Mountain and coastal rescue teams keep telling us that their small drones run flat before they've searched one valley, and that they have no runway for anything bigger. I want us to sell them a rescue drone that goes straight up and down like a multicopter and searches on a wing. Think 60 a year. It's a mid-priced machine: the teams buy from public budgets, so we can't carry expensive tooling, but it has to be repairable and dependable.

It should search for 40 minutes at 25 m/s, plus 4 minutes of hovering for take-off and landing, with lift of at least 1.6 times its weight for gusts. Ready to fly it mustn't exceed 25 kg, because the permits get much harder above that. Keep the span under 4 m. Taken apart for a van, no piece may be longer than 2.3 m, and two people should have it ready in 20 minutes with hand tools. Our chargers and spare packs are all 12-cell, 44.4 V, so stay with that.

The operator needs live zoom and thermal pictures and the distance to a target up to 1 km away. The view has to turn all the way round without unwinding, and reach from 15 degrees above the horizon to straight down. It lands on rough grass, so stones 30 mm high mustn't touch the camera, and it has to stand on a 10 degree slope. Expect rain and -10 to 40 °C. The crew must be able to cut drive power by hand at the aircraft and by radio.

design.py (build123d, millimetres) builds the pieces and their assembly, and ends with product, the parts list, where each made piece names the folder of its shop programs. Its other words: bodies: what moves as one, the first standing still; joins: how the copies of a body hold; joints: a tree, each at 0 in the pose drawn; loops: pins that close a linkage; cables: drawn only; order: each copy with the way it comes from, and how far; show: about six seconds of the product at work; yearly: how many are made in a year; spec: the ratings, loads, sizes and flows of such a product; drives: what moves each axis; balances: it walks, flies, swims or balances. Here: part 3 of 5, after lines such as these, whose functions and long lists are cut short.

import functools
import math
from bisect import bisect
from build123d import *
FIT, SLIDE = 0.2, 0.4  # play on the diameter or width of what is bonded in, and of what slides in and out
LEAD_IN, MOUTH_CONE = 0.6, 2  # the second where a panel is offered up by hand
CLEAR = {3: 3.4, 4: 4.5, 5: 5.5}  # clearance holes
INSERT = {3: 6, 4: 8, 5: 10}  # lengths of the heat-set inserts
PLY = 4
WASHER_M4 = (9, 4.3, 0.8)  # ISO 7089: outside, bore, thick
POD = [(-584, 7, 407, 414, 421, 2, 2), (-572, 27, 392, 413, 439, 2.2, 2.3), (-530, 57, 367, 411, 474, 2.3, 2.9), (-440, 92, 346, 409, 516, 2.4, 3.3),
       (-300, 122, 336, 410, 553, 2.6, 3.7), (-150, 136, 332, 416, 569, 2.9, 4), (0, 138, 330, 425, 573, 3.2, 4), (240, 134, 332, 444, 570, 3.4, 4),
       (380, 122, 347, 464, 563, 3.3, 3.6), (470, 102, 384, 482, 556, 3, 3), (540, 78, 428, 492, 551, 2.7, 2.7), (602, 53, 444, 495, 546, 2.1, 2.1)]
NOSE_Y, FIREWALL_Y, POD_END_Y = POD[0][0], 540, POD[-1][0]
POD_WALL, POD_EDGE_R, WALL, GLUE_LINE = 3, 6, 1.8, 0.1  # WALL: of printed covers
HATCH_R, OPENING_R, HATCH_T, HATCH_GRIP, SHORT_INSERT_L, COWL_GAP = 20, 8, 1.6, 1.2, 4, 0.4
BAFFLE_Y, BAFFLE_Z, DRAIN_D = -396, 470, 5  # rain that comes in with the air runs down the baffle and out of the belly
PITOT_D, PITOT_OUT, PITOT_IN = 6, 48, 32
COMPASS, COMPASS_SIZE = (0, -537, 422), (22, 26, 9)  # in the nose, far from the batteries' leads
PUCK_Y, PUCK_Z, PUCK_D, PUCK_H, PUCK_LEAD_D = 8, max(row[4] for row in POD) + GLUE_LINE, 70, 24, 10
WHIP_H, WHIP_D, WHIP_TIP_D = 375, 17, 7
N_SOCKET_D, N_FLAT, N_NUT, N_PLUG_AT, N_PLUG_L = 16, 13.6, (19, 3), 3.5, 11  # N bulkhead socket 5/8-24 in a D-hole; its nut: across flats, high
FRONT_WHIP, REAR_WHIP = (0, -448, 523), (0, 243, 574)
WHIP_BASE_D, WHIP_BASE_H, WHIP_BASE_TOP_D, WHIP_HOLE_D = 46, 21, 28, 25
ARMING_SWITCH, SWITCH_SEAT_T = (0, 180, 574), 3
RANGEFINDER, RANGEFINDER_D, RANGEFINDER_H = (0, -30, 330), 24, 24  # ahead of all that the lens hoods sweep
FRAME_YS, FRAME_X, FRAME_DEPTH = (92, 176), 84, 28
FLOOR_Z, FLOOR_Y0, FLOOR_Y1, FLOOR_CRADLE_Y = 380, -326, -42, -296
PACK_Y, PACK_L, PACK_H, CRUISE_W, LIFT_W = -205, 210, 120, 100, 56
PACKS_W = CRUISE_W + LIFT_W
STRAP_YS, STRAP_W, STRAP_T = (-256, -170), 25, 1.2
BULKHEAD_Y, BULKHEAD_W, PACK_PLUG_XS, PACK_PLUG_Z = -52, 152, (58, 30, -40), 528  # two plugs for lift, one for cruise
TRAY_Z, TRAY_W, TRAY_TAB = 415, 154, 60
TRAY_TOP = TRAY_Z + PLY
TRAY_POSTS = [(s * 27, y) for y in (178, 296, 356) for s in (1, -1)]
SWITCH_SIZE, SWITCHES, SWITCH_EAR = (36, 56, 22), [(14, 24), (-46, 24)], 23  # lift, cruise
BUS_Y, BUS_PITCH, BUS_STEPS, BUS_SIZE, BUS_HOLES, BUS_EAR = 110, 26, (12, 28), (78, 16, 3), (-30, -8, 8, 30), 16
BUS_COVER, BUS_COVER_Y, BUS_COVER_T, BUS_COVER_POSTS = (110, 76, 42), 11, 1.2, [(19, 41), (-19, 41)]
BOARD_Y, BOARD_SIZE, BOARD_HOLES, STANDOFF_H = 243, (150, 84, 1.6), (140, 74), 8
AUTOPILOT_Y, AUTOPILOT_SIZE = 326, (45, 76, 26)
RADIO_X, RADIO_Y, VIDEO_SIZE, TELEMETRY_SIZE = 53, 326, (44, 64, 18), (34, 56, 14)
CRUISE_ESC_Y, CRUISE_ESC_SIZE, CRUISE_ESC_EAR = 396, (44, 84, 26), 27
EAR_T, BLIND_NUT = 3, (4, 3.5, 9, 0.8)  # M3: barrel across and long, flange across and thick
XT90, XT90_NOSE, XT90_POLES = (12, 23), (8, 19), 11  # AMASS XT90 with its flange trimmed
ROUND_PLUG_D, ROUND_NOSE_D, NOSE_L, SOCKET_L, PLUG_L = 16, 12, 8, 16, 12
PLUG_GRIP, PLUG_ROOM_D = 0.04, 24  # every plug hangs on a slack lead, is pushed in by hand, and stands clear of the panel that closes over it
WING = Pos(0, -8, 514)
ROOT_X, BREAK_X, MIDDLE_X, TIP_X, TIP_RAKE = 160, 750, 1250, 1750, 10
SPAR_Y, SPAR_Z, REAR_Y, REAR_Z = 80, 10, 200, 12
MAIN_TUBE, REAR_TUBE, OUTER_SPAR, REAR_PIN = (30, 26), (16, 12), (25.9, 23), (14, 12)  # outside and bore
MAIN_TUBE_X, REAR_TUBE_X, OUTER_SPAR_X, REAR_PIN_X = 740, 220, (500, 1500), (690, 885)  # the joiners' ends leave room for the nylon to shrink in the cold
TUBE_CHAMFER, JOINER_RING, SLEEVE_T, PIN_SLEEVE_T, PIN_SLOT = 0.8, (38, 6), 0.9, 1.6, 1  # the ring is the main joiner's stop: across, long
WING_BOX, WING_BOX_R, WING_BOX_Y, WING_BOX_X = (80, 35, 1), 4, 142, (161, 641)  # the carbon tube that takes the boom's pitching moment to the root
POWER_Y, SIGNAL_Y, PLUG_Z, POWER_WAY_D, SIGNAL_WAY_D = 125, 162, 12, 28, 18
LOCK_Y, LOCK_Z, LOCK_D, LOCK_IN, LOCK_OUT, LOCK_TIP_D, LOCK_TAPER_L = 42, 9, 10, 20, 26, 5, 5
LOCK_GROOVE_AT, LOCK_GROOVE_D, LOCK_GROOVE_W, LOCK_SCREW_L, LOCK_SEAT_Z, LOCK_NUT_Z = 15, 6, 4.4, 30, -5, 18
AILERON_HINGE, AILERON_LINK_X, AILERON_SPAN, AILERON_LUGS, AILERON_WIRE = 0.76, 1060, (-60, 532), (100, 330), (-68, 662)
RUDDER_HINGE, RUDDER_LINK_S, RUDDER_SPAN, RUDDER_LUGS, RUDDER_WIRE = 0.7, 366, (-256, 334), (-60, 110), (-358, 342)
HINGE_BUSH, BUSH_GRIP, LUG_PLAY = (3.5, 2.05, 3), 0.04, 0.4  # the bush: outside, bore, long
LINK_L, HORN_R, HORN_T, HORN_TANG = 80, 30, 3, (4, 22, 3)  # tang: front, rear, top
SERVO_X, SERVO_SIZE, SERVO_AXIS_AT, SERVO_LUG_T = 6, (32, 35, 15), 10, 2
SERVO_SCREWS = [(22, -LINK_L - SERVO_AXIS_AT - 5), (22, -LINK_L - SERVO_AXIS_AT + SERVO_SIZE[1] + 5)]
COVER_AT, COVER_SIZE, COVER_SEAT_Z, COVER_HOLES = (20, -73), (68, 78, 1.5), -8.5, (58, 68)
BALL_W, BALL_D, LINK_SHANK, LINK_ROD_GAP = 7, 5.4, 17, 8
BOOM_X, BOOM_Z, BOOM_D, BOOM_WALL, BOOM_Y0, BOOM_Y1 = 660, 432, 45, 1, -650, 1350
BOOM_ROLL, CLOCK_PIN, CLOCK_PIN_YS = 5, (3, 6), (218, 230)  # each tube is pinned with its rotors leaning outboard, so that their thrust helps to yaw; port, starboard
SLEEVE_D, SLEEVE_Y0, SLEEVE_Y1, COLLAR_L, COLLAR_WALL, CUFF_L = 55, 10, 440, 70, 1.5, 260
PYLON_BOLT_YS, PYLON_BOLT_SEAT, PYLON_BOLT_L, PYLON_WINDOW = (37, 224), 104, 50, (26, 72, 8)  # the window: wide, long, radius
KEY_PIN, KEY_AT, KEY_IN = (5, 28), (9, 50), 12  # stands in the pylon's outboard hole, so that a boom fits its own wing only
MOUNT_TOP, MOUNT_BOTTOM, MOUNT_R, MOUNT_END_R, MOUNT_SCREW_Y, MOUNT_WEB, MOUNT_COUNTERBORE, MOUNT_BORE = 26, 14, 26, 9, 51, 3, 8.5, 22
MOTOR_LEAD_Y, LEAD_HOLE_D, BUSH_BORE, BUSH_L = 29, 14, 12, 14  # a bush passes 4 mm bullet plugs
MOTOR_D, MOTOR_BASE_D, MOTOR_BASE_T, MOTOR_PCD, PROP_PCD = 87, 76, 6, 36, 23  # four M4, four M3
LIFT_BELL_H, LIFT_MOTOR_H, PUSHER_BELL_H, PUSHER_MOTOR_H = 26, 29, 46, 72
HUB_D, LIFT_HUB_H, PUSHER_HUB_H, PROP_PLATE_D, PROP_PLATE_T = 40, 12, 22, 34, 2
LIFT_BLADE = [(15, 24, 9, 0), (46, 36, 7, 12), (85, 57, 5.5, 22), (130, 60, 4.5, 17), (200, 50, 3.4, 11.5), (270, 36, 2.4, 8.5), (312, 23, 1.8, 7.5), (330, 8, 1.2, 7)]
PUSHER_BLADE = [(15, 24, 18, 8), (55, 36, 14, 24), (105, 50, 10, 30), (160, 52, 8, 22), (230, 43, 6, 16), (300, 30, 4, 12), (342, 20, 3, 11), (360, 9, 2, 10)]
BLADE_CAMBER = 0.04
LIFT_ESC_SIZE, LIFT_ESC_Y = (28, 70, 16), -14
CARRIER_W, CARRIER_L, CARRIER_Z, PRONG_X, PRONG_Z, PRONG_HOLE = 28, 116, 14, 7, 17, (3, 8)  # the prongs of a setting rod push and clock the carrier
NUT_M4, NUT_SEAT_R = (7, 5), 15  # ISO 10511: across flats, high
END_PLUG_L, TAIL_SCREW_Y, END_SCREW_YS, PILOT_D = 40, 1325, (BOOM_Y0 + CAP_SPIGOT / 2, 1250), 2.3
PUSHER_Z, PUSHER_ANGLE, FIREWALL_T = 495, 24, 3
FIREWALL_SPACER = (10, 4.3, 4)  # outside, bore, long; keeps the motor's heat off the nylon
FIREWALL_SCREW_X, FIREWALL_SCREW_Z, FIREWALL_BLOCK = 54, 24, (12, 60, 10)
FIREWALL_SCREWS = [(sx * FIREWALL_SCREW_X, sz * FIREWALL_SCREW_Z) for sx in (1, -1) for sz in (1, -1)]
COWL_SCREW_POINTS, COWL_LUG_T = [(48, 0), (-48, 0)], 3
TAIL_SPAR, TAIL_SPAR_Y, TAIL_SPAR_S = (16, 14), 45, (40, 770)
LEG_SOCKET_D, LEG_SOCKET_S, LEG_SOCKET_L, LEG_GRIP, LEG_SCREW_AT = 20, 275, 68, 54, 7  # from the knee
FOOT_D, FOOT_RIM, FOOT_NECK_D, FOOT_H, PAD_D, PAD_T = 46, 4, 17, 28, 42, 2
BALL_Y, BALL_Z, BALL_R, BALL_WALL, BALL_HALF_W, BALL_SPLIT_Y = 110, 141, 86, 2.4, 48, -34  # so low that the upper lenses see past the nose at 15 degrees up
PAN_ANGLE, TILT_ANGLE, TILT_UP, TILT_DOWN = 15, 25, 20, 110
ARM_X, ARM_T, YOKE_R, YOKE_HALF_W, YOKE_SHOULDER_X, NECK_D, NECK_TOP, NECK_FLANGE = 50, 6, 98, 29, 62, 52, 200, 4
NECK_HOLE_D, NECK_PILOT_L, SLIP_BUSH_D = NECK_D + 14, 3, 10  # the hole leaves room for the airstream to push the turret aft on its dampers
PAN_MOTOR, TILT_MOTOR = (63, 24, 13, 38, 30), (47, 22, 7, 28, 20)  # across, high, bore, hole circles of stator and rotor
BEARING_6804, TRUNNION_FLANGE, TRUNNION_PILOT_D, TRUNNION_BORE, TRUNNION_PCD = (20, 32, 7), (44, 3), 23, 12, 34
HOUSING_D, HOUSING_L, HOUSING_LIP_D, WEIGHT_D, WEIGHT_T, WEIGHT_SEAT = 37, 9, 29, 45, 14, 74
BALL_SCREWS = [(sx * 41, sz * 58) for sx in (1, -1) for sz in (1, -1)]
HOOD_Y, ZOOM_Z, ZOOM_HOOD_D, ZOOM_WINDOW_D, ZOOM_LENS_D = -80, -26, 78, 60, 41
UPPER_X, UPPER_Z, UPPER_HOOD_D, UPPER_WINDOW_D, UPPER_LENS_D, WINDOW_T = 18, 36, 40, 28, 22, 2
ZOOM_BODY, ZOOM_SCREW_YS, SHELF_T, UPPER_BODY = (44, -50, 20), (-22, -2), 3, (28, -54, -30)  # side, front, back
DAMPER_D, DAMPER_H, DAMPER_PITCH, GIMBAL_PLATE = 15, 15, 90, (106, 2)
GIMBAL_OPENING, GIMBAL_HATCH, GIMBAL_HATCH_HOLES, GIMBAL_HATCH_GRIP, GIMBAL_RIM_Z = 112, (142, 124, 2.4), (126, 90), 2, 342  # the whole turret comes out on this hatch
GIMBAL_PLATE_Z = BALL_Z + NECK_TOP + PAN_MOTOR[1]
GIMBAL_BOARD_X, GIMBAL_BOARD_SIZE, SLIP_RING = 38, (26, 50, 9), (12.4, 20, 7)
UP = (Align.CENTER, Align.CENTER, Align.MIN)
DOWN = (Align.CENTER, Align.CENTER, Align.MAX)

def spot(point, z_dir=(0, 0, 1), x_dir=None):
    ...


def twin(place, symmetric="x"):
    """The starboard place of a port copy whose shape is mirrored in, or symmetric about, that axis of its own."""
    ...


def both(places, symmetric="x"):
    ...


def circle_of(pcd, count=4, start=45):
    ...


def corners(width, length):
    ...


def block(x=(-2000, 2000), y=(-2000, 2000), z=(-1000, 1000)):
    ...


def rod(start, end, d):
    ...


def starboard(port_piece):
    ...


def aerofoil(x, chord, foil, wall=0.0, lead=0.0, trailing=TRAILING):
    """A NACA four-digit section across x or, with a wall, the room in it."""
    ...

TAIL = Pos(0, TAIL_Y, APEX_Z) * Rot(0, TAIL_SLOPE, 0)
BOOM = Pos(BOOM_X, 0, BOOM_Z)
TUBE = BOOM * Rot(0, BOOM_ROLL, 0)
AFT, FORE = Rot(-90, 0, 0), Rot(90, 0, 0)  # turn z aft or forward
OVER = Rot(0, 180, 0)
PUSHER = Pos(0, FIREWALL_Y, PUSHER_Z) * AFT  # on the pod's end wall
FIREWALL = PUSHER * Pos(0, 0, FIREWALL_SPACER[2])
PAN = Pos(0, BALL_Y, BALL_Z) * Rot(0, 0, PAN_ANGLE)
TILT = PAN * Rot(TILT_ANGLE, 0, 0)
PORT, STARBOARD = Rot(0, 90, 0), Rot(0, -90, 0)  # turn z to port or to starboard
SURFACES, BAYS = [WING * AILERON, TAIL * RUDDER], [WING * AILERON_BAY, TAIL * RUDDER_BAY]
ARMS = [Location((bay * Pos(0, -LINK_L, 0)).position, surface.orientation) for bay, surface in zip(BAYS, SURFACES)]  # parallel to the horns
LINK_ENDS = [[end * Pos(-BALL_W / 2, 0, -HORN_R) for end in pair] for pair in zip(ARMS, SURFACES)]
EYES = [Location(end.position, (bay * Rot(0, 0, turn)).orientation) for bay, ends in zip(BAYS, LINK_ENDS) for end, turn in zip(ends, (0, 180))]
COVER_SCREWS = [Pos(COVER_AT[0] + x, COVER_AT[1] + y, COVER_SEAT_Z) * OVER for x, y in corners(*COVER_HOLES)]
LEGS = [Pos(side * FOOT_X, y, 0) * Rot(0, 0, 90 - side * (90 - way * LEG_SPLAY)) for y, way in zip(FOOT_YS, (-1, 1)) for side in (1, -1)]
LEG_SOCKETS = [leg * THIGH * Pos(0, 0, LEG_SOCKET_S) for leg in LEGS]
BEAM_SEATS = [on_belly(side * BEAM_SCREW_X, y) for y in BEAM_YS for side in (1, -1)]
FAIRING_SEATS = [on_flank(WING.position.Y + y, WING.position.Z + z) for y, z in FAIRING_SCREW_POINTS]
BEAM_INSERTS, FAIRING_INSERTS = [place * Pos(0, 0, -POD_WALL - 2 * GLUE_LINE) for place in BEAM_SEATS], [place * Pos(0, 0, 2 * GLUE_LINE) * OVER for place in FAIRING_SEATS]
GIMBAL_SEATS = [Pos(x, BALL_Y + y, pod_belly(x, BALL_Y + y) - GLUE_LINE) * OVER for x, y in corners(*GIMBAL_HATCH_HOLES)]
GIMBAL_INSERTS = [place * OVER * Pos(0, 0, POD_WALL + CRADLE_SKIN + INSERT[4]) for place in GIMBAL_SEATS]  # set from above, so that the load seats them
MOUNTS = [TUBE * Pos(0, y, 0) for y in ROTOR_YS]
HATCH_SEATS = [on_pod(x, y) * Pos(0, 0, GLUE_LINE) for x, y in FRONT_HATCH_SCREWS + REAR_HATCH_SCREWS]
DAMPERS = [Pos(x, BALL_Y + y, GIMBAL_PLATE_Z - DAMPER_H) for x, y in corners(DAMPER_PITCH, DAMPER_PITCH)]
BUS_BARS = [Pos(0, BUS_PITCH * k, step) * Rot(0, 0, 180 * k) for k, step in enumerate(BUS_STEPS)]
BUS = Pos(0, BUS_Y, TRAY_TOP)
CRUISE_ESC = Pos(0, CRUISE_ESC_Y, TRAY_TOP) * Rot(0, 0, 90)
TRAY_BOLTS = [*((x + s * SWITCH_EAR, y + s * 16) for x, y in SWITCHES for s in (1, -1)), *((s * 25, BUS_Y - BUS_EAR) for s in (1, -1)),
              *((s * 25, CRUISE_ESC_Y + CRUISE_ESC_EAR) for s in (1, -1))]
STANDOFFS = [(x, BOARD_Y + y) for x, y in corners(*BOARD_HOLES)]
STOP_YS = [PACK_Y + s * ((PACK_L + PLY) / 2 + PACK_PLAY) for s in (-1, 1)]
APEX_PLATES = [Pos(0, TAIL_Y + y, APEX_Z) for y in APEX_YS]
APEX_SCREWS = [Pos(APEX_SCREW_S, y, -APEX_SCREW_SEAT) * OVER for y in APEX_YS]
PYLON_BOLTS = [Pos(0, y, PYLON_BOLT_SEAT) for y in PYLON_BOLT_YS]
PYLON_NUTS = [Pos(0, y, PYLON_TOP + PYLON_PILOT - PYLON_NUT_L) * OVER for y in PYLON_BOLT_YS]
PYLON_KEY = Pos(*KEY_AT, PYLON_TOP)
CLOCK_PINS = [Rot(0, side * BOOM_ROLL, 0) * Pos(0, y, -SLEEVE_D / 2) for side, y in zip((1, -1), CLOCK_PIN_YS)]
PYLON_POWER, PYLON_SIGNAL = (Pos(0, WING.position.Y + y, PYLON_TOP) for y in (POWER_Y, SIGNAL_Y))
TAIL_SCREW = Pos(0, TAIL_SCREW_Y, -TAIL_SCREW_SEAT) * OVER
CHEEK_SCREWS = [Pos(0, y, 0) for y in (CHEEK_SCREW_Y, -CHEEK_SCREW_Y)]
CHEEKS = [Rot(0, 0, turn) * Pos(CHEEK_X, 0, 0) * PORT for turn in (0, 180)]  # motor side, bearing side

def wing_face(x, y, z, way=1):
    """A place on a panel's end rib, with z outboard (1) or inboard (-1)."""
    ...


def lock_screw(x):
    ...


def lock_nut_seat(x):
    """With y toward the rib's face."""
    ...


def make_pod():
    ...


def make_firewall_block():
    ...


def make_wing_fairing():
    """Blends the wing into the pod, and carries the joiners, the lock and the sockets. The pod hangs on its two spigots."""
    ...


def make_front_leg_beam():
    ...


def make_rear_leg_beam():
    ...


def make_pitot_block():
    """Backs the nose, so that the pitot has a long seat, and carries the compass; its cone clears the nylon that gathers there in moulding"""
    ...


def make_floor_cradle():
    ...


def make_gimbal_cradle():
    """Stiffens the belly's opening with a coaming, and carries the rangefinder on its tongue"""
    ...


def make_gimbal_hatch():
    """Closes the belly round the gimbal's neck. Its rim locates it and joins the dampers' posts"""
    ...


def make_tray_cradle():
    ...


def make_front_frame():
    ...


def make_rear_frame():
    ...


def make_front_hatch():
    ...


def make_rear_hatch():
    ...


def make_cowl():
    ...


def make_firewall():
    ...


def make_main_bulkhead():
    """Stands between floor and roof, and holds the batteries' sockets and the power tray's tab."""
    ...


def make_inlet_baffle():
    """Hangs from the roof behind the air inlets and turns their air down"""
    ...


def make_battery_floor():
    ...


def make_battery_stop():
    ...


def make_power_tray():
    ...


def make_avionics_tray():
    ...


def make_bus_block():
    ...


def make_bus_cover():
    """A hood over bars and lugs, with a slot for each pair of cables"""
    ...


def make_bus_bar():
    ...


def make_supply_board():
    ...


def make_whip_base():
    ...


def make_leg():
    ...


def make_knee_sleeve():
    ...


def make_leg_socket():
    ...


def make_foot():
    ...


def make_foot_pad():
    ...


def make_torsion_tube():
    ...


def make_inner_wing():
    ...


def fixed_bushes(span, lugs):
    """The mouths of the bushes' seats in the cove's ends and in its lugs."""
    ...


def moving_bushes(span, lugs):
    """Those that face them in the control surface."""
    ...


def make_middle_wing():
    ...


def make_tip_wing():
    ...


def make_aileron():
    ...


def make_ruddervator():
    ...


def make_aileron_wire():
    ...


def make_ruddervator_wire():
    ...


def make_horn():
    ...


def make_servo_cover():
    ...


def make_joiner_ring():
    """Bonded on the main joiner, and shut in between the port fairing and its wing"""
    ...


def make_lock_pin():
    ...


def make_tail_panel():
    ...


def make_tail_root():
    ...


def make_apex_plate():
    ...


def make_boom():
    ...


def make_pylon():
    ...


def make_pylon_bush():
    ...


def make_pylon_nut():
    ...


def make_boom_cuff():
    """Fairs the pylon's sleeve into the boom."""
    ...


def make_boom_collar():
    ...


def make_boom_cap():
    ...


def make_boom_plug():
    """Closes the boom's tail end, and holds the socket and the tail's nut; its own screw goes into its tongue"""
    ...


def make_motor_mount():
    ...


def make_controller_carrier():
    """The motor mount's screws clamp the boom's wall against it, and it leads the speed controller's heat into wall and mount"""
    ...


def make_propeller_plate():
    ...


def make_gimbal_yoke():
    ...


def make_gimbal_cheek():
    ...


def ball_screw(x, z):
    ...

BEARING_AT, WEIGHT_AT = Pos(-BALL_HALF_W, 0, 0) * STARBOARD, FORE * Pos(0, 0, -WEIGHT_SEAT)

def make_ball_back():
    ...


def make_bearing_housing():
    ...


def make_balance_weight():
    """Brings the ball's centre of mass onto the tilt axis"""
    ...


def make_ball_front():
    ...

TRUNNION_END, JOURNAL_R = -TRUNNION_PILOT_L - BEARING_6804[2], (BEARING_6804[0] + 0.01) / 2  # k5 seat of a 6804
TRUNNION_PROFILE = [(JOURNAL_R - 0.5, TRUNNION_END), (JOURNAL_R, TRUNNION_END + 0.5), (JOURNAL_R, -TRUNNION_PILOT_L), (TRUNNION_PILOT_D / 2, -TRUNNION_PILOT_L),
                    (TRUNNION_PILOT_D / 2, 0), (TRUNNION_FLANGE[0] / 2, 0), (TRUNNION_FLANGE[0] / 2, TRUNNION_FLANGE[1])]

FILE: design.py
def make_trunnion():
    with BuildPart() as trunnion:
        with BuildSketch(Plane.XZ):
            Polygon((TRUNNION_BORE / 2, TRUNNION_END), *TRUNNION_PROFILE, (TRUNNION_BORE / 2, TRUNNION_FLANGE[1]), align=None)
        revolve(axis=Axis.Z)
        with Locations(*((x, y, TRUNNION_FLANGE[1]) for x, y in circle_of(TRUNNION_PCD, 3, 0))):
            Hole(CLEAR[3] / 2)
    return trunnion.part


def make_gimbal_plate():
    with BuildPart() as deck:
        with BuildSketch():
            RectangleRounded(GIMBAL_PLATE[0], GIMBAL_PLATE[0], 8)
            Circle((SLIP_RING[0] + FIT) / 2, mode=Mode.SUBTRACT)
            with GridLocations(DAMPER_PITCH, DAMPER_PITCH, 2, 2):
                Circle(CLEAR[4] / 2, mode=Mode.SUBTRACT)
            with Locations(*circle_of(PAN_MOTOR[3])):
                Circle(CLEAR[3] / 2, mode=Mode.SUBTRACT)
            with Locations((0, 34), (0, -34)):
                SlotOverall(44, 20, mode=Mode.SUBTRACT)
            with Locations((-36, 0)):
                SlotOverall(44, 18, 90, mode=Mode.SUBTRACT)
        extrude(amount=GIMBAL_PLATE[1])
    return deck.part


# ================================================================ Bought parts

def screw(d, length, head):
    """head: its outline as (radius, z), from the bearing face up."""
    with BuildPart() as part:
        with BuildSketch(Plane.XZ):
            Polygon((0, -length), (0.38 * d, -length), (d / 2, 0.12 * d - length), (d / 2, 0), *head, (0, head[-1][1]), align=None)
        revolve(axis=Axis.Z)
        with BuildSketch(Plane.XY.offset(head[-1][1])):
            RegularPolygon(0.34 * d, 6, major_radius=False)
        extrude(amount=-0.55 * head[-1][1], mode=Mode.SUBTRACT)
    return part.part


def make_cap_screw(d, length):  # ISO 4762
    r = {3: 2.75, 4: 3.5, 5: 4.25}[d]
    return screw(d, length, [(r, 0), (r, 0.9 * d), (r - 0.08 * d, d)])


def make_button_screw(d, length):  # ISO 7380
    return screw(d, length, [(0.95 * d, 0), (0.95 * d, 0.08 * d), (0.76 * d, 0.36 * d), (0.42 * d, 0.55 * d)])


def make_tapping_screw():  # ISO 7049, 2.9 x 9.5
    with BuildPart() as part:
        with BuildSketch(Plane.XZ):
            Polygon((0, -9.5), (0.3, -9.5), (1.45, -7.2), (1.45, 0), (2.75, 0), (2.75, 1.4), (1.8, 2.4), (0, 2.4), align=None)
        revolve(axis=Axis.Z)
        with Locations((0, 0, 2.4)):
            Box(2.8, 0.6, 1.3, align=DOWN, mode=Mode.SUBTRACT)
            Box(0.6, 2.8, 1.3, align=DOWN, mode=Mode.SUBTRACT)
    return part.part


def tube(outside, bore, length, align=UP):
    with BuildPart() as part:
        Cylinder(outside / 2, length, align=align)
        Hole(bore / 2)
    return part.part


def make_spar(size, length, inside_too=False):
    """A carbon tube with chamfered ends."""
    with BuildPart() as spar:
        add(tube(*size, length))
        rims = spar.edges().filter_by(GeomType.CIRCLE)
        chamfer(rims if inside_too else rims.group_by(SortBy.RADIUS)[-1], TUBE_CHAMFER)
    return spar.part


def make_dowel(d, length):  # ISO 2338
    with BuildPart() as dowel:
        Cylinder(d / 2, length, align=UP)
        chamfer(dowel.edges().filter_by(GeomType.CIRCLE), 0.1 * d)
    return dowel.part


def make_insert(m):
    return tube(m + 1, m, INSERT[m], DOWN)

def make_nut(across_flats, d, height):
    with BuildPart() as nut:
        with BuildSketch():
            RegularPolygon(across_flats / 2, 6, major_radius=False)
            Circle(d / 2, mode=Mode.SUBTRACT)
        extrude(amount=height)
    return nut.part


def make_blind_nut():
    barrel_d, barrel_l, flange_d, flange_t = BLIND_NUT
    with BuildPart() as nut:
        Cylinder(barrel_d / 2, barrel_l, align=UP)
        Cylinder(flange_d / 2, flange_t, align=DOWN)
        Hole(1.5)
    return nut.part


def make_lock_nut():  # ISO 10511 M4
    with BuildPart() as nut:
        add(make_nut(NUT_M4[0], 4, 3.2))
        add(tube(6.6, 4, NUT_M4[1]))
    return nut.part


HEXAGON_STANDOFF_M = 3  # thread, major diameter
HEXAGON_STANDOFF_L = 8  # length
HEXAGON_STANDOFF_AF = 5.5  # width across flats
HEXAGON_STANDOFF_DEPTH = 4.0  # thread depth from each end; half of L where it runs right through


def make_hexagon_standoff_standoff():
    up = (Align.CENTER, Align.CENTER, Align.MIN)
    with BuildPart() as standoff:
        Cylinder(0.59 * HEXAGON_STANDOFF_AF, HEXAGON_STANDOFF_L, align=up)
        chamfer(standoff.edges().filter_by(GeomType.CIRCLE), 0.08 * HEXAGON_STANDOFF_AF)  # turned ends, which cut the hexagon's corners
        with BuildSketch():
            RegularPolygon(HEXAGON_STANDOFF_AF / 2, 6, major_radius=False, rotation=30)
        extrude(amount=HEXAGON_STANDOFF_L, mode=Mode.INTERSECT)
        with Locations((0, 0, 0), (0, 0, HEXAGON_STANDOFF_L - HEXAGON_STANDOFF_DEPTH)):
            Cylinder(HEXAGON_STANDOFF_M / 2, HEXAGON_STANDOFF_DEPTH, align=up, mode=Mode.SUBTRACT)  # threads, at their major diameter
    return standoff.part


def make_motor_base(bell_h):
    with BuildPart() as base:
        with BuildSketch():
            Circle(MOTOR_BASE_D / 2)
            with PolarLocations(MOTOR_LEAD_Y + 1, 3, 180):  # cooling air
                Circle(5.5, mode=Mode.SUBTRACT)
            with Locations(*circle_of(MOTOR_PCD)):
                Circle(2, mode=Mode.SUBTRACT)
        extrude(amount=MOTOR_BASE_T)
        Cylinder(14, bell_h - 4, align=UP)  # holds the two ball bearings
        Hole(6.05)
    return base.part


def make_motor_windings(bell_h):
    with BuildPart() as stator:
        with BuildSketch(Plane.XY.offset(MOTOR_BASE_T + 1.5)):
            Circle(MOTOR_D / 2 - 3.5)
            Circle(14, mode=Mode.SUBTRACT)
            with PolarLocations(33, 18):
                Rectangle(20, 1.6, mode=Mode.SUBTRACT)
        extrude(amount=bell_h - MOTOR_BASE_T - 5.5)
    return stator.part


def make_motor_bell(bell_h, height):
    r = MOTOR_D / 2
    with BuildPart() as bell:
        with BuildSketch(Plane.XZ):
            Polygon((0, 1), (6, 1), (6, bell_h - 3.8), (r - 3, bell_h - 3), (r - 3, MOTOR_BASE_T + 0.5), (r, MOTOR_BASE_T + 0.5), (r, bell_h - 2), (r - 2, bell_h),
                    (16, bell_h), (16, height), (5, height), (5, height + 4), (0, height + 4), align=None)
        revolve(axis=Axis.Z)
        with BuildSketch(Plane.XY.offset(bell_h)):
            with PolarLocations(28, 6):
                RectangleRounded(15, 17, 5)
        extrude(amount=-4, mode=Mode.SUBTRACT)
        with Locations(*((x, y, height) for x, y in circle_of(PROP_PCD))):
            Hole(1.5, 6.5)
    return bell.part


def make_propeller(rows, hub_h, hand):
    """hand 1 turns anticlockwise seen from +z and then pushes toward +z; -1 clockwise."""
    sections = [Pos(0, 0, hub_h / 2) * Rot(-angle, 0, 0) * aerofoil(r, chord, (thick / chord, BLADE_CAMBER), lead=-0.42 * chord, trailing=0.5) for r, chord, thick, angle in rows]
    blade = Solid.make_loft(sections)
    if hand > 0:
        blade = blade.mirror(Plane.XZ)
    with BuildPart() as propeller:
        Cylinder(HUB_D / 2, hub_h, align=UP)
        add([blade, Rot(0, 0, 180) * blade])
        with Locations((0, 0, hub_h)):
            Hole(5.05, hub_h)
            with Locations(*circle_of(PROP_PCD)):
                Hole(1.6, hub_h)
    return propeller.part


def make_module(size, ears=(), fins=0):
    """An electronic unit in its case; ears: where its screws go."""
    with BuildPart() as case:
        with BuildSketch():
            RectangleRounded(*size[:2], 2)
        extrude(amount=size[2])
        chamfer(case.edges().group_by(Axis.Z)[-1], 0.8)
        if fins:
            with Locations((0, 0, size[2])):
                with GridLocations(size[0] / (fins + 1), 0, fins, 1):
                    Box(2, size[1] - 16, 4, align=DOWN, mode=Mode.SUBTRACT)
        if ears:
            with BuildSketch():
                with Locations(*ears):
                    RectangleRounded(12, 11, 2)
                    Circle(CLEAR[3] / 2, mode=Mode.SUBTRACT)
            extrude(amount=EAR_T)
    return case.part


def make_pack(width):
    with BuildPart() as pack:
        Box(width, PACK_L, PACK_H, align=UP)
        fillet(pack.edges().filter_by(Axis.Z), 5)
    return pack.part


def make_strap():
    with BuildPart() as strap:
        with BuildSketch(Plane.XZ):
            RectangleRounded(PACKS_W + 2 * STRAP_T, PACK_H + PLY + 2 * STRAP_T, 2 * STRAP_T)
            Rectangle(PACKS_W, PACK_H + PLY, mode=Mode.SUBTRACT)
        extrude(amount=STRAP_W / 2, both=True)
        with Locations((0, 0, (PACK_H + PLY) / 2 + STRAP_T)):  # the buckle
            Box(16, STRAP_W + 5, 4, align=UP)
    return strap.part


def make_power_socket():
    with BuildPart() as socket:
        Box(*XT90, SOCKET_L, align=DOWN)
        Box(*XT90_NOSE, NOSE_L + 0.5, align=DOWN, mode=Mode.SUBTRACT)
    return socket.part


def make_power_plug():
    with BuildPart() as plug:
        Box(*XT90, PLUG_L, align=DOWN)
        Box(XT90_NOSE[0] + PLUG_GRIP, XT90_NOSE[1] + PLUG_GRIP, NOSE_L, align=UP)
        chamfer(plug.edges().group_by(Axis.Z)[-1], LEAD_IN)
    return plug.part


def make_signal_socket():
    with BuildPart() as socket:
        Cylinder(ROUND_PLUG_D / 2, SOCKET_L, align=DOWN)
        Hole(ROUND_NOSE_D / 2, NOSE_L + 0.5)
    return socket.part


def make_signal_plug():
    with BuildPart() as plug:
        Cylinder(ROUND_PLUG_D / 2, PLUG_L, align=DOWN)
        Cylinder((ROUND_NOSE_D + PLUG_GRIP) / 2, NOSE_L, align=UP)
        chamfer(plug.edges().group_by(Axis.Z)[-1], LEAD_IN)
    return plug.part


LUG_L, LUG_T, LUG_AXIS_Z = 22, 1.5, 4


def make_cable_lug():
    with BuildPart() as lug:
        with BuildSketch():
            with Locations((2, 0)):
                SlotOverall(16, 11)
            Circle(2.65, mode=Mode.SUBTRACT)
        extrude(amount=LUG_T)
        with Locations((LUG_L, 0, LUG_AXIS_Z)):
            Cylinder(3.8, LUG_L - 8, rotation=(0, 90, 0), align=DOWN)
    return lug.part


def make_whip():
    with BuildPart() as whip:
        with BuildSketch(Plane.XZ):
            Polygon((N_SOCKET_D / 2, 0), (WHIP_D / 2 + 1.5, 0), (WHIP_D / 2 + 1.5, 18), (WHIP_D / 2, 22), (WHIP_D / 2 - 1, WHIP_H / 3), (WHIP_TIP_D / 2, WHIP_H - 2), (WHIP_TIP_D / 2 - 1.5, WHIP_H),
                    (0, WHIP_H), (0, N_PLUG_L), (N_SOCKET_D / 2, N_PLUG_L), align=None)
        revolve(axis=Axis.Z)
    return whip.part


def make_antenna_socket(grip):  # N-type bulkhead socket, 5/8-24
    with BuildPart() as socket:
        Cylinder(N_SOCKET_D / 2, grip + N_PLUG_AT + N_PLUG_L, align=UP)
        add(block(y=(N_FLAT - N_SOCKET_D / 2, N_SOCKET_D)), mode=Mode.SUBTRACT)
        with BuildSketch():
            RegularPolygon(10, 6, major_radius=False)
        extrude(amount=-4)
        Cylinder(4, 12, align=DOWN)
    return socket.part


def make_navigation_puck():
    r = PUCK_D / 2
    with BuildPart() as puck:
        with BuildSketch(Plane.XZ):
            with BuildLine():
                Polyline((0, PUCK_H), (0, 0), (r - 4, 0), (r, 7), (r, 10))
                Spline((r, 10), (0, PUCK_H), tangents=((-0.4, 1), (-1, 0)))
            make_face()
        revolve(axis=Axis.Z)
    return puck.part


def make_pitot():
    with BuildPart() as pitot:
        Cylinder(PITOT_D / 2, PITOT_IN + PITOT_OUT, align=UP)
        chamfer(pitot.edges().group_by(Axis.Z)[-1], 1.5)
        with Locations((0, 0, PITOT_IN + PITOT_OUT)):
            Hole(1, 10)
    return pitot.part


def make_rangefinder():
    with BuildPart() as sensor:
        Cylinder(RANGEFINDER_D / 2, RANGEFINDER_H, align=UP)
        with Locations((-5.5, 0, 0), (5.5, 0, 0)):
            Hole(4.5, 1.5)
    return sensor.part


def make_toggle_switch():
    with BuildPart() as switch:
        Box(13, 12, 10, align=DOWN)
        Cylinder(3, 9, align=UP)  # M6 x 0.75
        Cylinder(1.5, 18, align=UP)
        with Locations((0, 0, -10)):
            with GridLocations(8, 4.8, 2, 2):
                Box(0.8, 2, 5, align=DOWN)
    return switch.part


def make_servo_case():
    height, length, thick = SERVO_SIZE
    with BuildPart() as case:
        with Locations((SERVO_X + height / 2, -LINK_L - SERVO_AXIS_AT + length / 2, 0)):
            Box(height, length, thick)
        fillet(case.edges().filter_by(Axis.X), 1.5)
        with BuildSketch():
            with Locations(*SERVO_SCREWS):
                RectangleRounded(10, 10.5, 2)
                Circle(1.6, mode=Mode.SUBTRACT)
        extrude(amount=SERVO_LUG_T / 2, both=True)
        add(rod((SERVO_X - 1, -LINK_L, 0), (SERVO_X + 6, -LINK_L, 0), 6.1), mode=Mode.SUBTRACT)
    return case.part


def make_servo_output():
    """The 6 mm, 25-tooth spline with its clamped aluminium arm."""
    with BuildPart() as output:
        with BuildSketch(Plane.YZ):
            Circle(5)
            with Locations((0, -HORN_R / 2)):
                SlotCenterToCenter(HORN_R, 6.4, 90)
            with Locations((0, -HORN_R)):
                Circle(1.5, mode=Mode.SUBTRACT)
        extrude(amount=HORN_T)
        add(rod((-1.5, 0, 0), (SERVO_X + 5.9, 0, 0), 6))
    return output.part


def make_link_eye():
    with BuildPart() as eye:
        Cylinder(4.5, 4, rotation=(0, 90, 0))
        add(rod((0, 3, 0), (0, LINK_SHANK, 0), 5.4))
        add(PORT * Solid.make_sphere(BALL_D / 2 + 0.05), mode=Mode.SUBTRACT)
        add(rod((0, LINK_ROD_GAP - 2, 0), (0, LINK_SHANK, 0), 3), mode=Mode.SUBTRACT)
    return eye.part


def make_link_ball():
    with BuildPart() as ball:
        add(PORT * Solid.make_sphere(BALL_D / 2))
        Cylinder(1.85, BALL_W, rotation=(0, 90, 0))
        Cylinder(1.5, BALL_W, rotation=(0, 90, 0), mode=Mode.SUBTRACT)
    return ball.part


def make_pushrod():
    with BuildPart() as studding:
        Cylinder(1.5, LINK_L - 2 * LINK_ROD_GAP, align=DOWN)
    return studding.part


def make_gimbal_stator(motor):
    d, height, bore, pcd, _ = motor
    with BuildPart() as stator:
        Cylinder(d / 2, 8, align=DOWN)  # with the encoder
        Cylinder(bore / 2 + 2.5, height - 3, align=DOWN)
        Hole(bore / 2)
        with Locations(*circle_of(pcd)):
            Hole(1.5, 6)
    return stator.part


def make_gimbal_rotor(motor):
    d, height, bore, _, pcd = motor
    with BuildPart() as rotor:
        with Locations((0, 0, -height)):
            Cylinder(d / 2, height - 8.1, align=UP)
            Hole(bore / 2)
            with Locations(*circle_of(pcd)):
                Hole(1.5, 6)
        Cylinder(bore / 2 + 2.55, height - 2.9, align=DOWN, mode=Mode.SUBTRACT)
    return rotor.part


def make_slip_ring_body():
    with BuildPart() as body:
        Cylinder(12, 2.5, align=UP)
        Cylinder(SLIP_RING[0] / 2, SLIP_RING[1], align=DOWN)
        with Locations((0, 0, -SLIP_RING[1])):
            Hole(SLIP_RING[2] / 2 + 0.05, 10)
    return body.part


SLIP_RING_END = -GIMBAL_PLATE[1] - PAN_MOTOR[1] - NECK_FLANGE


def make_slip_ring_rotor():
    with BuildPart() as rotor:
        with Locations((0, 0, SLIP_RING_END)):
            Cylinder(SLIP_RING[2] / 2, 9.9 - SLIP_RING[1] - SLIP_RING_END, align=UP)
    return rotor.part


def make_damper():
    with BuildPart() as damper:
        Cylinder(DAMPER_D / 2, DAMPER_H, align=UP)
        Cylinder(2, 10, align=DOWN)
        with Locations((0, 0, DAMPER_H)):
            Hole(2, 4.5)
    return damper.part


def make_camera(body, lens_d, screws=()):
    side, front, back = body
    with BuildPart() as camera:
        add(block((-side / 2, side / 2), (front, back), (-side / 2, side / 2)))
        fillet(camera.edges().filter_by(Axis.Y), 3)
        add(rod((0, front, 0), (0, HOOD_Y + 2 * WINDOW_T + 2, 0), lens_d))
        add(rod((0, HOOD_Y, 0), (0, HOOD_Y + 2 * WINDOW_T + 4, 0), lens_d - 5), mode=Mode.SUBTRACT)
        for y in screws:
            with Locations((0, y, side / 2)):
                Hole(1.5, 6)
    return camera.part


def make_window(d):
    with BuildPart() as glass:
        Cylinder(d / 2, WINDOW_T, align=UP)
    return glass.part


# ================================================================ Where the copies stand (port first, then starboard)

def lifted(places, height):
    return [place * Pos(0, 0, height) for place in places]


def pattern(places, points, z=0.0):
    return [place * Pos(x, y, z) for place in places for x, y in points]


def copies(piece, places):
    return [place * piece for place in places]


ROTORS = lifted(both(MOUNTS), MOUNT_TOP)  # port front, port rear, starboard front, starboard rear
PUSHER_MOTOR = FIREWALL * Pos(0, 0, FIREWALL_T)
LIFT_HUBS = [place * Pos(0, 0, LIFT_MOTOR_H) * Rot(0, 0, 90) for place in ROTORS]  # parked along the booms
PUSHER_HUB = PUSHER_MOTOR * Pos(0, 0, PUSHER_MOTOR_H) * Rot(0, 0, -PUSHER_ANGLE)
PROP_PLATES = [*lifted(LIFT_HUBS, LIFT_HUB_H), PUSHER_HUB * Pos(0, 0, PUSHER_HUB_H)]
PROP_SCREWS = pattern(PROP_PLATES, circle_of(PROP_PCD), PROP_PLATE_T)
MOTOR_SCREWS = [place * OVER for place in pattern([*lifted(ROTORS, -MOUNT_WEB), FIREWALL], circle_of(MOTOR_PCD))]
MOUNT_SCREWS = pattern(ROTORS, [(0, -MOUNT_SCREW_Y), (0, MOUNT_SCREW_Y)])
FIREWALL_SEATS = pattern([PUSHER], FIREWALL_SCREWS)
FIREWALL_BLOCKS = pattern([PUSHER], [(FIREWALL_SCREW_X, 0), (-FIREWALL_SCREW_X, 0)], -POD_WALL)
COWL_SCREWS = pattern([FIREWALL], COWL_SCREW_POINTS, FIREWALL_T + COWL_LUG_T)
FRAMES = [both([Pos(0, y + PLY / 2, 0) * FORE], "z") for y in FRAME_YS]
LOCK_PINS = both([WING * wing_face(x, LOCK_Y, LOCK_Z, -1) for x in (ROOT_X, BREAK_X)])
LOCK_SCREWS = both([WING * lock_screw(x) for x in (ROOT_X, BREAK_X)])
LOCK_NUTS = both([WING * lock_nut_seat(x) for x in (ROOT_X, BREAK_X)])
SKIN_WASHERS = [*both([place * OVER * Pos(0, 0, POD_WALL + 2 * GLUE_LINE) for place in FAIRING_SEATS]), *lifted(BEAM_SEATS, GLUE_LINE)]
SKIN_INSERTS = [*both(FAIRING_INSERTS), *BEAM_INSERTS]
FIXED_BUSHES, MOVING_BUSHES = (both([surface * mouth for surface, *hinge in zip(SURFACES, (AILERON_SPAN, RUDDER_SPAN), (AILERON_LUGS, RUDDER_LUGS)) for mouth in mouths(*hinge)])
                               for mouths in (fixed_bushes, moving_bushes))
POWER_SOCKETS = both([WING * wing_face(ROOT_X, POWER_Y, PLUG_Z), BOOM * PYLON_POWER * OVER])  # pod, wing
SIGNAL_SOCKETS = both([WING * wing_face(ROOT_X, SIGNAL_Y, PLUG_Z), BOOM * PYLON_SIGNAL * OVER, WING * wing_face(BREAK_X, SIGNAL_Y, PLUG_Z), BOOM * Pos(0, BOOM_Y1, 0) * AFT])
POWER_PLUGS, SIGNAL_PLUGS = ([place * OVER for place in sockets] for sockets in (POWER_SOCKETS, SIGNAL_SOCKETS))
PACK_SOCKETS = [spot((x, BULKHEAD_Y - 4, PACK_PLUG_Z), (0, -1, 0), (0, 0, 1)) for x in PACK_PLUG_XS]
PACKS = [Pos(x, PACK_Y, FLOOR_Z + PLY) for x in (CRUISE_W / 2, -LIFT_W / 2)]
BARS = [BUS * bar for bar in BUS_BARS]
LUGS = [bar * Pos(x, 0, BUS_SIZE[2]) * Rot(0, 0, turn) for bar, feed in zip(BARS, (-90, 90)) for x, turn in zip(BUS_HOLES, (180, feed, feed, 0))]
BOARD = Pos(0, BOARD_Y, TRAY_TOP + STANDOFF_H)
GIMBAL_PLATE_AT = Pos(0, BALL_Y, GIMBAL_PLATE_Z)
SLIP_RING_AT = GIMBAL_PLATE_AT * Pos(0, 0, GIMBAL_PLATE[1])
PAN_ROTOR = GIMBAL_PLATE_AT * Rot(0, 0, PAN_ANGLE)
TILT_STATOR, TILT_ROTOR = (frame * Pos(ARM_X, 0, 0) * PORT for frame in (PAN, TILT))
TILT_BEARING = Pos(-BALL_HALF_W, 0, 0) * PORT
CHEEK_SEATS = [PAN * cheek * place for cheek in CHEEKS for place in CHEEK_SCREWS]
TRUNNION_SEATS = pattern([PAN * CHEEKS[1]], circle_of(TRUNNION_PCD, 3, 0))
BALL_SEATS = [TILT * ball_screw(x, z) for x, z in BALL_SCREWS]
SERVOS, HORNS = both(BAYS, "z"), both([place * Pos(HORN_T / 2, 0, 0) * spot((0, 0, 0), (1, 0, 0), (0, 1, 0)) for place in SURFACES], "z")
LINK_BALLS = both([end for ends in LINK_ENDS for end in ends], "z")
LINK_SCREWS = [place * Pos(-BALL_W / 2, 0, 0) * STARBOARD for place in LINK_BALLS]
COVERS = both([bay * Pos(*COVER_AT, COVER_SEAT_Z - COVER_SIZE[2] / 2) for bay in BAYS], "z")
COVER_SCREWS_AT = both([bay * place * Pos(0, 0, COVER_SIZE[2]) for bay in BAYS for place in COVER_SCREWS])
SERVO_SCREWS_AT = both([bay * Pos(x, y, -SERVO_LUG_T / 2) * OVER for bay in BAYS for x, y in SERVO_SCREWS])
LEG_SCREWS = [place * Pos(0, 0, LEG_SCREW_AT) * FORE * Pos(0, 0, LEG_SOCKET_D / 2) for place in LEG_SOCKETS]
CARRIERS, NUT_TURN = both(MOUNTS), OVER * Rot(0, 0, 90)
PROCESSOR = Pos(0, ZOOM_BODY[2], ZOOM_Z) * AFT
END_SCREWS = both([TUBE * Pos(0, y, -BOOM_D / 2) * OVER for y in END_SCREW_YS])
LEAD_BUSHES = [*pattern([*ROTORS, PUSHER_MOTOR], [(0, MOTOR_LEAD_Y)]), *both([TUBE * Pos(0, plug.position.Y, (BOOM_D + BUSH_L) / 2) for plug in (PYLON_POWER, PYLON_SIGNAL)])]
WHIP_SEATS = [Pos(*FRONT_WHIP), Pos(*REAR_WHIP)]

if __name__ == "__main__":
    inner_wing, middle_wing, tip_wing, aileron = make_inner_wing(), make_middle_wing(), make_tip_wing(), make_aileron()
    tail_panel, tail_root, ruddervator = make_tail_panel(), make_tail_root(), make_ruddervator()
    wing_fairing, short_insert, lock_nut = make_wing_fairing(), tube(4, 3, SHORT_INSERT_L, DOWN), make_lock_nut()
    m3x5, m3x6, m3x8, m3x10 = (make_button_screw(3, length) for length in (5, 6, 8, 10))
    m4x8, m4x12, m4x16 = (make_button_screw(4, length) for length in (8, 12, 16))
    power_switch, power_plug = make_module(SWITCH_SIZE, [(s * SWITCH_EAR, s * 16) for s in (1, -1)], 5), make_power_plug()
    insert_m3, insert_m4, insert_m5, tapping_screw = make_insert(3), make_insert(4), make_insert(5), make_tapping_screw()
    assembly = Compound(children=[
        Location() * make_pod(),  # Pod-1
        WING * wing_fairing,  # Port wing fairing-1
        WING * starboard(wing_fairing),  # Starboard wing fairing-1
        *copies(make_front_frame(), FRAMES[0]),  # Front frame
        *copies(make_rear_frame(), FRAMES[1]),  # Rear frame
        Location() * make_front_leg_beam(),  # Front leg beam-1
        Location() * make_rear_leg_beam(),  # Rear leg beam-1
        *copies(insert_m4, SKIN_INSERTS),  # Skin insert
        *copies(tube(*WASHER_M4), SKIN_WASHERS),  # Skin washer
        *copies(m4x12, lifted(SKIN_WASHERS, WASHER_M4[2])),  # Skin screw
        Location() * make_pitot_block(),  # Pitot block-1
        Location() * make_floor_cradle(),  # Floor cradle-1
        Location() * make_gimbal_cradle(),  # Gimbal cradle-1
        Location() * make_tray_cradle(),  # Tray cradle-1
        Location() * make_front_hatch(),  # Front hatch-1
        Location() * make_rear_hatch(),  # Rear hatch-1
        Location() * make_cowl(),  # Cowl-1
        *copies(short_insert, lifted(HATCH_SEATS, -2 * GLUE_LINE)),  # Hatch insert
        *copies(m3x5, lifted(HATCH_SEATS, HATCH_GRIP)),  # Hatch screw
        Pos(0, BULKHEAD_Y + PLY, 0) * FORE * make_main_bulkhead(),  # Main bulkhead-1
        Pos(0, BAFFLE_Y + PLY, 0) * FORE * make_inlet_baffle(),  # Inlet baffle-1
        Pos(0, 0, FLOOR_Z) * make_battery_floor(),  # Battery floor-1
        *copies(make_battery_stop(), [Pos(0, y + PLY / 2, FLOOR_Z + PLY) * FORE for y in STOP_YS]),  # Battery stop
        PACKS[0] * make_pack(LIFT_W),  # Lift battery-1
        PACKS[1] * make_pack(CRUISE_W),  # Cruise battery-1
        *copies(make_strap(), [Pos(0, y, FLOOR_Z + (PACK_H + PLY) / 2) for y in STRAP_YS]),  # Battery strap
        *copies(make_power_socket(), [*POWER_SOCKETS, *PACK_SOCKETS]),  # Power socket
        *copies(power_plug, POWER_PLUGS),  # Power plug
        *copies(power_plug, [place * OVER for place in PACK_SOCKETS]),  # Battery plug
        *copies(make_signal_socket(), SIGNAL_SOCKETS),  # Signal socket
        *copies(make_signal_plug(), SIGNAL_PLUGS),  # Signal plug
        Pos(0, 0, TRAY_Z) * make_power_tray(),  # Power tray-1
        Pos(0, 0, TRAY_Z) * make_avionics_tray(),  # Avionics tray-1
        *copies(insert_m3, [Pos(x, y, TRAY_Z) for x, y in TRAY_POSTS]),  # Tray insert
        *copies(m3x10, [Pos(x, y, TRAY_TOP) for x, y in TRAY_POSTS]),  # Tray screw
        Pos(*SWITCHES[0], TRAY_TOP) * power_switch,  # Main switch-1
        Pos(*SWITCHES[1], TRAY_TOP) * power_switch,  # Cruise switch-1
        BUS * make_bus_block(),  # Bus block-1
        *copies(make_bus_bar(), BARS),  # Bus bar
        *copies(insert_m5, pattern(BARS, [(x, 0) for x in BUS_HOLES])),  # Bus insert
        *copies(make_cable_lug(), LUGS),  # Cable lug
        *copies(make_button_screw(5, 12), lifted(LUGS, LUG_T)),  # Lug screw
        BUS * make_bus_cover(),  # Bus cover-1
        *copies(tapping_screw, pattern([BUS], BUS_COVER_POSTS, BUS_COVER[2] + BUS_COVER_T)),  # Bus cover screw
        CRUISE_ESC * make_module(CRUISE_ESC_SIZE, [(CRUISE_ESC_EAR, s * 25) for s in (1, -1)], 7),  # Cruise controller-1
        *copies(make_cap_screw(3, 8), [Pos(x, y, TRAY_TOP + EAR_T) for x, y in TRAY_BOLTS]),  # Equipment screw
        *copies(make_blind_nut(), [Pos(x, y, TRAY_Z) for x, y in TRAY_BOLTS]),  # Equipment nut
        BOARD * make_supply_board(),  # Supply board-1
        *copies(make_hexagon_standoff_standoff(), [Pos(x, y, TRAY_TOP) for x, y in STANDOFFS]),  # Standoff
        *copies(m3x8, [Pos(x, y, TRAY_Z) * OVER for x, y in STANDOFFS]),  # Standoff screw
        *copies(m3x5, pattern([BOARD], corners(*BOARD_HOLES), BOARD_SIZE[2])),  # Board screw
        Pos(0, AUTOPILOT_Y, TRAY_TOP) * make_module(AUTOPILOT_SIZE),  # Autopilot-1
        Pos(RADIO_X, RADIO_Y, TRAY_TOP) * make_module(VIDEO_SIZE, fins=7),  # Video radio-1
        Pos(-RADIO_X, RADIO_Y, TRAY_TOP) * make_module(TELEMETRY_SIZE),  # Telemetry radio-1
        Location() * make_whip_base(),  # Whip base-1
        *copies(make_whip(), lifted(WHIP_SEATS, N_PLUG_AT)),  # Whip
        *copies(make_antenna_socket(WHIP_BASE_H), lifted(WHIP_SEATS, -WHIP_BASE_H)),  # Antenna socket
        *copies(make_nut(N_NUT[0], N_SOCKET_D, N_NUT[1]), WHIP_SEATS),  # Antenna nut
        Pos(0, PUCK_Y, PUCK_Z) * make_navigation_puck(),  # Navigation puck-1
        Pos(0, NOSE_Y + PITOT_IN, POD[0][3]) * FORE * make_pitot(),  # Pitot-1
        Pos(*COMPASS) * make_module(COMPASS_SIZE),  # Compass-1
        Pos(*RANGEFINDER) * make_rangefinder(),  # Rangefinder-1
        Pos(*ARMING_SWITCH) * Pos(0, 0, -SWITCH_SEAT_T) * make_toggle_switch(),  # Arming switch-1
        Pos(*ARMING_SWITCH) * make_nut(8, 6, 2),  # Switch nut-1
        *copies(make_leg_socket(), LEG_SOCKETS),  # Leg socket
        *copies(make_leg(), LEGS),  # Leg
        *copies(make_knee_sleeve(), LEGS),  # Knee sleeve
        *copies(make_button_screw(3, 20), LEG_SCREWS),  # Leg screw
        *copies(make_foot(), lifted(LEGS, PAD_T)),  # Foot
        *copies(make_foot_pad(), LEGS),  # Foot pad
        FIREWALL * make_firewall(),  # Firewall-1
        *copies(tube(*FIREWALL_SPACER), FIREWALL_SEATS),  # Firewall spacer
        *copies(make_firewall_block(), FIREWALL_BLOCKS),  # Firewall block
        *copies(insert_m4, lifted(FIREWALL_SEATS, -POD_WALL)),  # Firewall insert
        *copies(m4x16, lifted(FIREWALL_SEATS, FIREWALL_SPACER[2] + FIREWALL_T)),  # Firewall screw
        *copies(m3x8, COWL_SCREWS),  # Cowl screw
        PUSHER_MOTOR * make_motor_base(PUSHER_BELL_H),  # Pusher motor base-1
        PUSHER_MOTOR * make_motor_windings(PUSHER_BELL_H),  # Pusher motor windings-1
        PUSHER_MOTOR * Rot(0, 0, -PUSHER_ANGLE) * make_motor_bell(PUSHER_BELL_H, PUSHER_MOTOR_H),  # Pusher motor bell-1
        PUSHER_HUB * Pos(0, 0, PUSHER_HUB_H) * OVER * make_propeller(PUSHER_BLADE, PUSHER_HUB_H, 1),  # Pusher propeller-1
        *copies(make_cap_screw(3, 30), PROP_SCREWS[16:]),  # Pusher screw
        WING * wing_face(-MAIN_TUBE_X, SPAR_Y, SPAR_Z) * make_spar(MAIN_TUBE, 2 * MAIN_TUBE_X, inside_too=True),  # Main joiner-1
        WING * wing_face(ROOT_X - FIT / 2, SPAR_Y, SPAR_Z) * make_joiner_ring(),  # Joiner ring-1
        WING * wing_face(-REAR_TUBE_X, REAR_Y, REAR_Z) * make_spar(REAR_TUBE, 2 * REAR_TUBE_X),  # Rear joiner-1
        WING * inner_wing,  # Port inner wing-1
        WING * starboard(inner_wing),  # Starboard inner wing-1
        *copies(make_torsion_tube(), both([WING * wing_face(WING_BOX_X[0], WING_BOX_Y, PLUG_Z)])),  # Torsion tube
        WING * middle_wing,  # Port middle wing-1
        WING * starboard(middle_wing),  # Starboard middle wing-1

        WING * tip_wing,  # Port tip wing-1
        WING * starboard(tip_wing),  # Starboard tip wing-1
        *copies(make_spar(OUTER_SPAR, OUTER_SPAR_X[1] - OUTER_SPAR_X[0]), both([WING * wing_face(OUTER_SPAR_X[0], SPAR_Y, SPAR_Z)])),  # Outer spar
        *copies(make_spar(REAR_PIN, REAR_PIN_X[1] - REAR_PIN_X[0]), both([WING * wing_face(REAR_PIN_X[0], REAR_Y, REAR_Z)])),  # Rear pin
        *copies(make_lock_pin(), LOCK_PINS),  # Lock pin
        *copies(lock_nut, [place * NUT_TURN for place in LOCK_NUTS]),  # Lock nut
        *copies(make_cap_screw(4, LOCK_SCREW_L), LOCK_SCREWS),  # Lock screw
        SURFACES[0] * aileron,  # Port aileron-1
        twin(SURFACES[0]) * starboard(aileron),  # Starboard aileron-1
        *copies(make_aileron_wire(), both([SURFACES[0] * Pos(AILERON_WIRE[0], 0, 0) * PORT])),  # Aileron wire
        TAIL * tail_panel,  # Port tail panel-1
        twin(TAIL) * starboard(tail_panel),  # Starboard tail panel-1
        TAIL * tail_root,  # Port tail root-1
        twin(TAIL) * starboard(tail_root),  # Starboard tail root-1
        *copies(tube(*TAIL_SPAR, TAIL_SPAR_S[1] - TAIL_SPAR_S[0]), both([TAIL * Pos(TAIL_SPAR_S[0], TAIL_SPAR_Y, 0) * PORT])),  # Tail spar
        *copies(make_apex_plate(), APEX_PLATES),  # Apex plate
        *copies(m4x8, both([TAIL * place for place in APEX_SCREWS])),  # Apex screw
        SURFACES[1] * ruddervator,  # Port ruddervator-1
        twin(SURFACES[1]) * starboard(ruddervator),  # Starboard ruddervator-1
        *copies(make_ruddervator_wire(), both([SURFACES[1] * Pos(RUDDER_WIRE[0], 0, 0) * PORT])),  # Ruddervator wire
        *copies(tube(*HINGE_BUSH, DOWN), [*FIXED_BUSHES, *MOVING_BUSHES]),  # Hinge bush
        *copies(make_horn(), HORNS),  # Horn
        *copies(make_servo_case(), SERVOS),  # Servo case
        *copies(make_servo_output(), both(ARMS, "y")),  # Servo output
        *copies(tapping_screw, SERVO_SCREWS_AT),  # Servo screw
        *copies(make_servo_cover(), COVERS),  # Servo cover
        *copies(tapping_screw, COVER_SCREWS_AT),  # Cover screw
        *copies(make_link_eye(), both(EYES)),  # Link eye
        *copies(make_link_ball(), LINK_BALLS),  # Link ball
        *copies(make_pushrod(), both([eye * Pos(0, LINK_ROD_GAP, 0) * FORE for eye in EYES[::2]])),  # Pushrod
        *copies(make_nut(5.5, 3, 2.4), both([eye * Pos(0, LINK_SHANK, 0) * AFT for eye in EYES])),  # Pushrod nut
        *copies(m3x10, LINK_SCREWS),  # Link screw
        *copies(make_boom(), both([TUBE])),  # Boom
        *copies(make_pylon(), both([BOOM])),  # Pylon
        *copies(make_dowel(*CLOCK_PIN), [boom * place for boom, place in zip(both([BOOM]), CLOCK_PINS)]),  # Boom pin
        *copies(make_dowel(*KEY_PIN), both([BOOM * PYLON_KEY * Pos(0, 0, -KEY_IN)])),  # Pylon pin
        *copies(make_pylon_nut(), both([BOOM * place for place in PYLON_NUTS])),  # Pylon nut
        *copies(make_pylon_bush(), both([BOOM * place for place in PYLON_BOLTS])),  # Pylon bush
        *copies(make_cap_screw(5, PYLON_BOLT_L), both([BOOM * place for place in PYLON_BOLTS])),  # Pylon bolt
        *copies(make_boom_collar(), both([BOOM * Pos(0, SLEEVE_Y0, 0) * FORE, BOOM * Pos(0, SLEEVE_Y1, 0) * AFT])),  # Boom collar
        *copies(make_boom_cuff(), both([BOOM * Pos(0, SLEEVE_Y0 - COLLAR_L, 0) * FORE, BOOM * Pos(0, SLEEVE_Y1 + COLLAR_L, 0) * AFT])),  # Boom cuff
        *copies(make_boom_cap(), both([TUBE * Pos(0, BOOM_Y0, 0) * FORE])),  # Boom cap
        *copies(make_boom_plug(), both([TUBE * Pos(0, BOOM_Y1, 0) * AFT])),  # Boom plug
        *copies(tapping_screw, END_SCREWS),  # End screw
        *copies(lock_nut, both([TUBE * Pos(0, TAIL_SCREW_Y, -NUT_SEAT_R) * OVER * NUT_TURN])),  # Tail nut
        *copies(m4x16, both([TUBE * TAIL_SCREW])),  # Tail screw
        *copies(make_controller_carrier(), CARRIERS),  # Controller carrier
        *copies(m3x6, lifted(CARRIERS, BOOM_D / 2)),  # Carrier screw
        *copies(make_module(LIFT_ESC_SIZE), [place * Pos(0, LIFT_ESC_Y, CARRIER_Z) * OVER for place in CARRIERS]),  # Lift controller
        *copies(tube(LEAD_HOLE_D - 0.1, BUSH_BORE, BUSH_L, DOWN), LEAD_BUSHES),  # Lead bush
        *copies(make_motor_mount(), both(MOUNTS)),  # Motor mount
        *copies(m4x12, MOUNT_SCREWS),  # Mount screw
        *copies(m4x8, MOTOR_SCREWS),  # Motor screw
        *copies(make_motor_base(LIFT_BELL_H), ROTORS),  # Lift motor base
        *copies(make_motor_windings(LIFT_BELL_H), ROTORS),  # Lift motor windings
        *copies(make_motor_bell(LIFT_BELL_H, LIFT_MOTOR_H), ROTORS),  # Lift motor bell
        *copies(make_propeller(LIFT_BLADE, LIFT_HUB_H, -1), [LIFT_HUBS[0], LIFT_HUBS[3]]),  # Clockwise propeller
        *copies(make_propeller(LIFT_BLADE, LIFT_HUB_H, 1), LIFT_HUBS[1:3]),  # Anticlockwise propeller
        *copies(make_propeller_plate(), PROP_PLATES),  # Propeller plate
        *copies(make_cap_screw(3, 20), PROP_SCREWS[:16]),  # Propeller screw
        Location() * make_gimbal_hatch(),  # Gimbal hatch-1
        *copies(insert_m4, GIMBAL_INSERTS),  # Gimbal insert
        *copies(m4x16, lifted(GIMBAL_SEATS, GIMBAL_HATCH_GRIP)),  # Gimbal screw
        *copies(insert_m4, DAMPERS),  # Damper insert
        *copies(make_damper(), DAMPERS),  # Damper
        GIMBAL_PLATE_AT * make_gimbal_plate(),  # Gimbal plate-1
        *copies(make_button_screw(4, 6), lifted(DAMPERS, DAMPER_H + GIMBAL_PLATE[1])),  # Damper screw
        SLIP_RING_AT * Pos(GIMBAL_BOARD_X, 0, 0) * make_module(GIMBAL_BOARD_SIZE),  # Gimbal controller-1
        GIMBAL_PLATE_AT * make_gimbal_stator(PAN_MOTOR),  # Pan stator-1
        PAN_ROTOR * make_gimbal_rotor(PAN_MOTOR),  # Pan rotor-1
        *copies(m3x6, pattern([SLIP_RING_AT], circle_of(PAN_MOTOR[3]))),  # Pan stator screw
        SLIP_RING_AT * make_slip_ring_body(),  # Slip ring body-1
        SLIP_RING_AT * make_slip_ring_rotor(),  # Slip ring rotor-1
        PAN * Pos(0, 0, NECK_TOP) * tube(SLIP_BUSH_D + FIT / 2, SLIP_RING[2] - FIT / 2, NECK_FLANGE, DOWN),  # Slip ring bush-1
        PAN * make_gimbal_yoke(),  # Gimbal yoke-1
        *copies(m3x8, [place * OVER for place in pattern([PAN], circle_of(PAN_MOTOR[4]), NECK_TOP - NECK_FLANGE)]),  # Yoke screw
        *copies(insert_m3, [*CHEEK_SEATS, *TRUNNION_SEATS]),  # Yoke insert
        *copies(make_gimbal_cheek(), [PAN * cheek for cheek in CHEEKS]),  # Gimbal cheek
        *copies(m3x8, lifted(CHEEK_SEATS, 2.5)),  # Cheek screw
        TILT_STATOR * make_gimbal_stator(TILT_MOTOR),  # Tilt stator-1
        TILT_ROTOR * make_gimbal_rotor(TILT_MOTOR),  # Tilt rotor-1
        *copies(m3x10, pattern([TILT_STATOR], circle_of(TILT_MOTOR[3]), ARM_T)),  # Tilt stator screw
        *copies(m3x8, [place * OVER for place in pattern([TILT_ROTOR], circle_of(TILT_MOTOR[4]), -TILT_MOTOR[1] - 3)]),  # Tilt rotor screw
        PAN * CHEEKS[1] * make_trunnion(),  # Trunnion-1
        PAN * CHEEKS[1] * Pos(0, 0, TRUNNION_END) * tube(TRUNNION_BORE - 0.1, 9, TRUNNION_FLANGE[1] - TRUNNION_END),  # Cable bush-1
        *copies(m3x8, lifted(TRUNNION_SEATS, TRUNNION_FLANGE[1])),  # Trunnion screw
        PAN * TILT_BEARING * tube(23.8, BEARING_6804[0], BEARING_6804[2]),  # Tilt bearing inner ring-1
        TILT * TILT_BEARING * tube(BEARING_6804[1], 23.9, BEARING_6804[2]),  # Tilt bearing outer ring-1
        TILT * BEARING_AT * make_bearing_housing(),  # Bearing housing-1
        TILT * make_ball_back(),  # Ball back-1
        TILT * WEIGHT_AT * make_balance_weight(),  # Balance weight-1
        TILT * WEIGHT_AT * insert_m4,  # Weight insert-1
        TILT * WEIGHT_AT * Pos(0, 0, WEIGHT_T) * make_cap_screw(4, 20),  # Weight screw-1
        TILT * make_ball_front(),  # Ball front-1
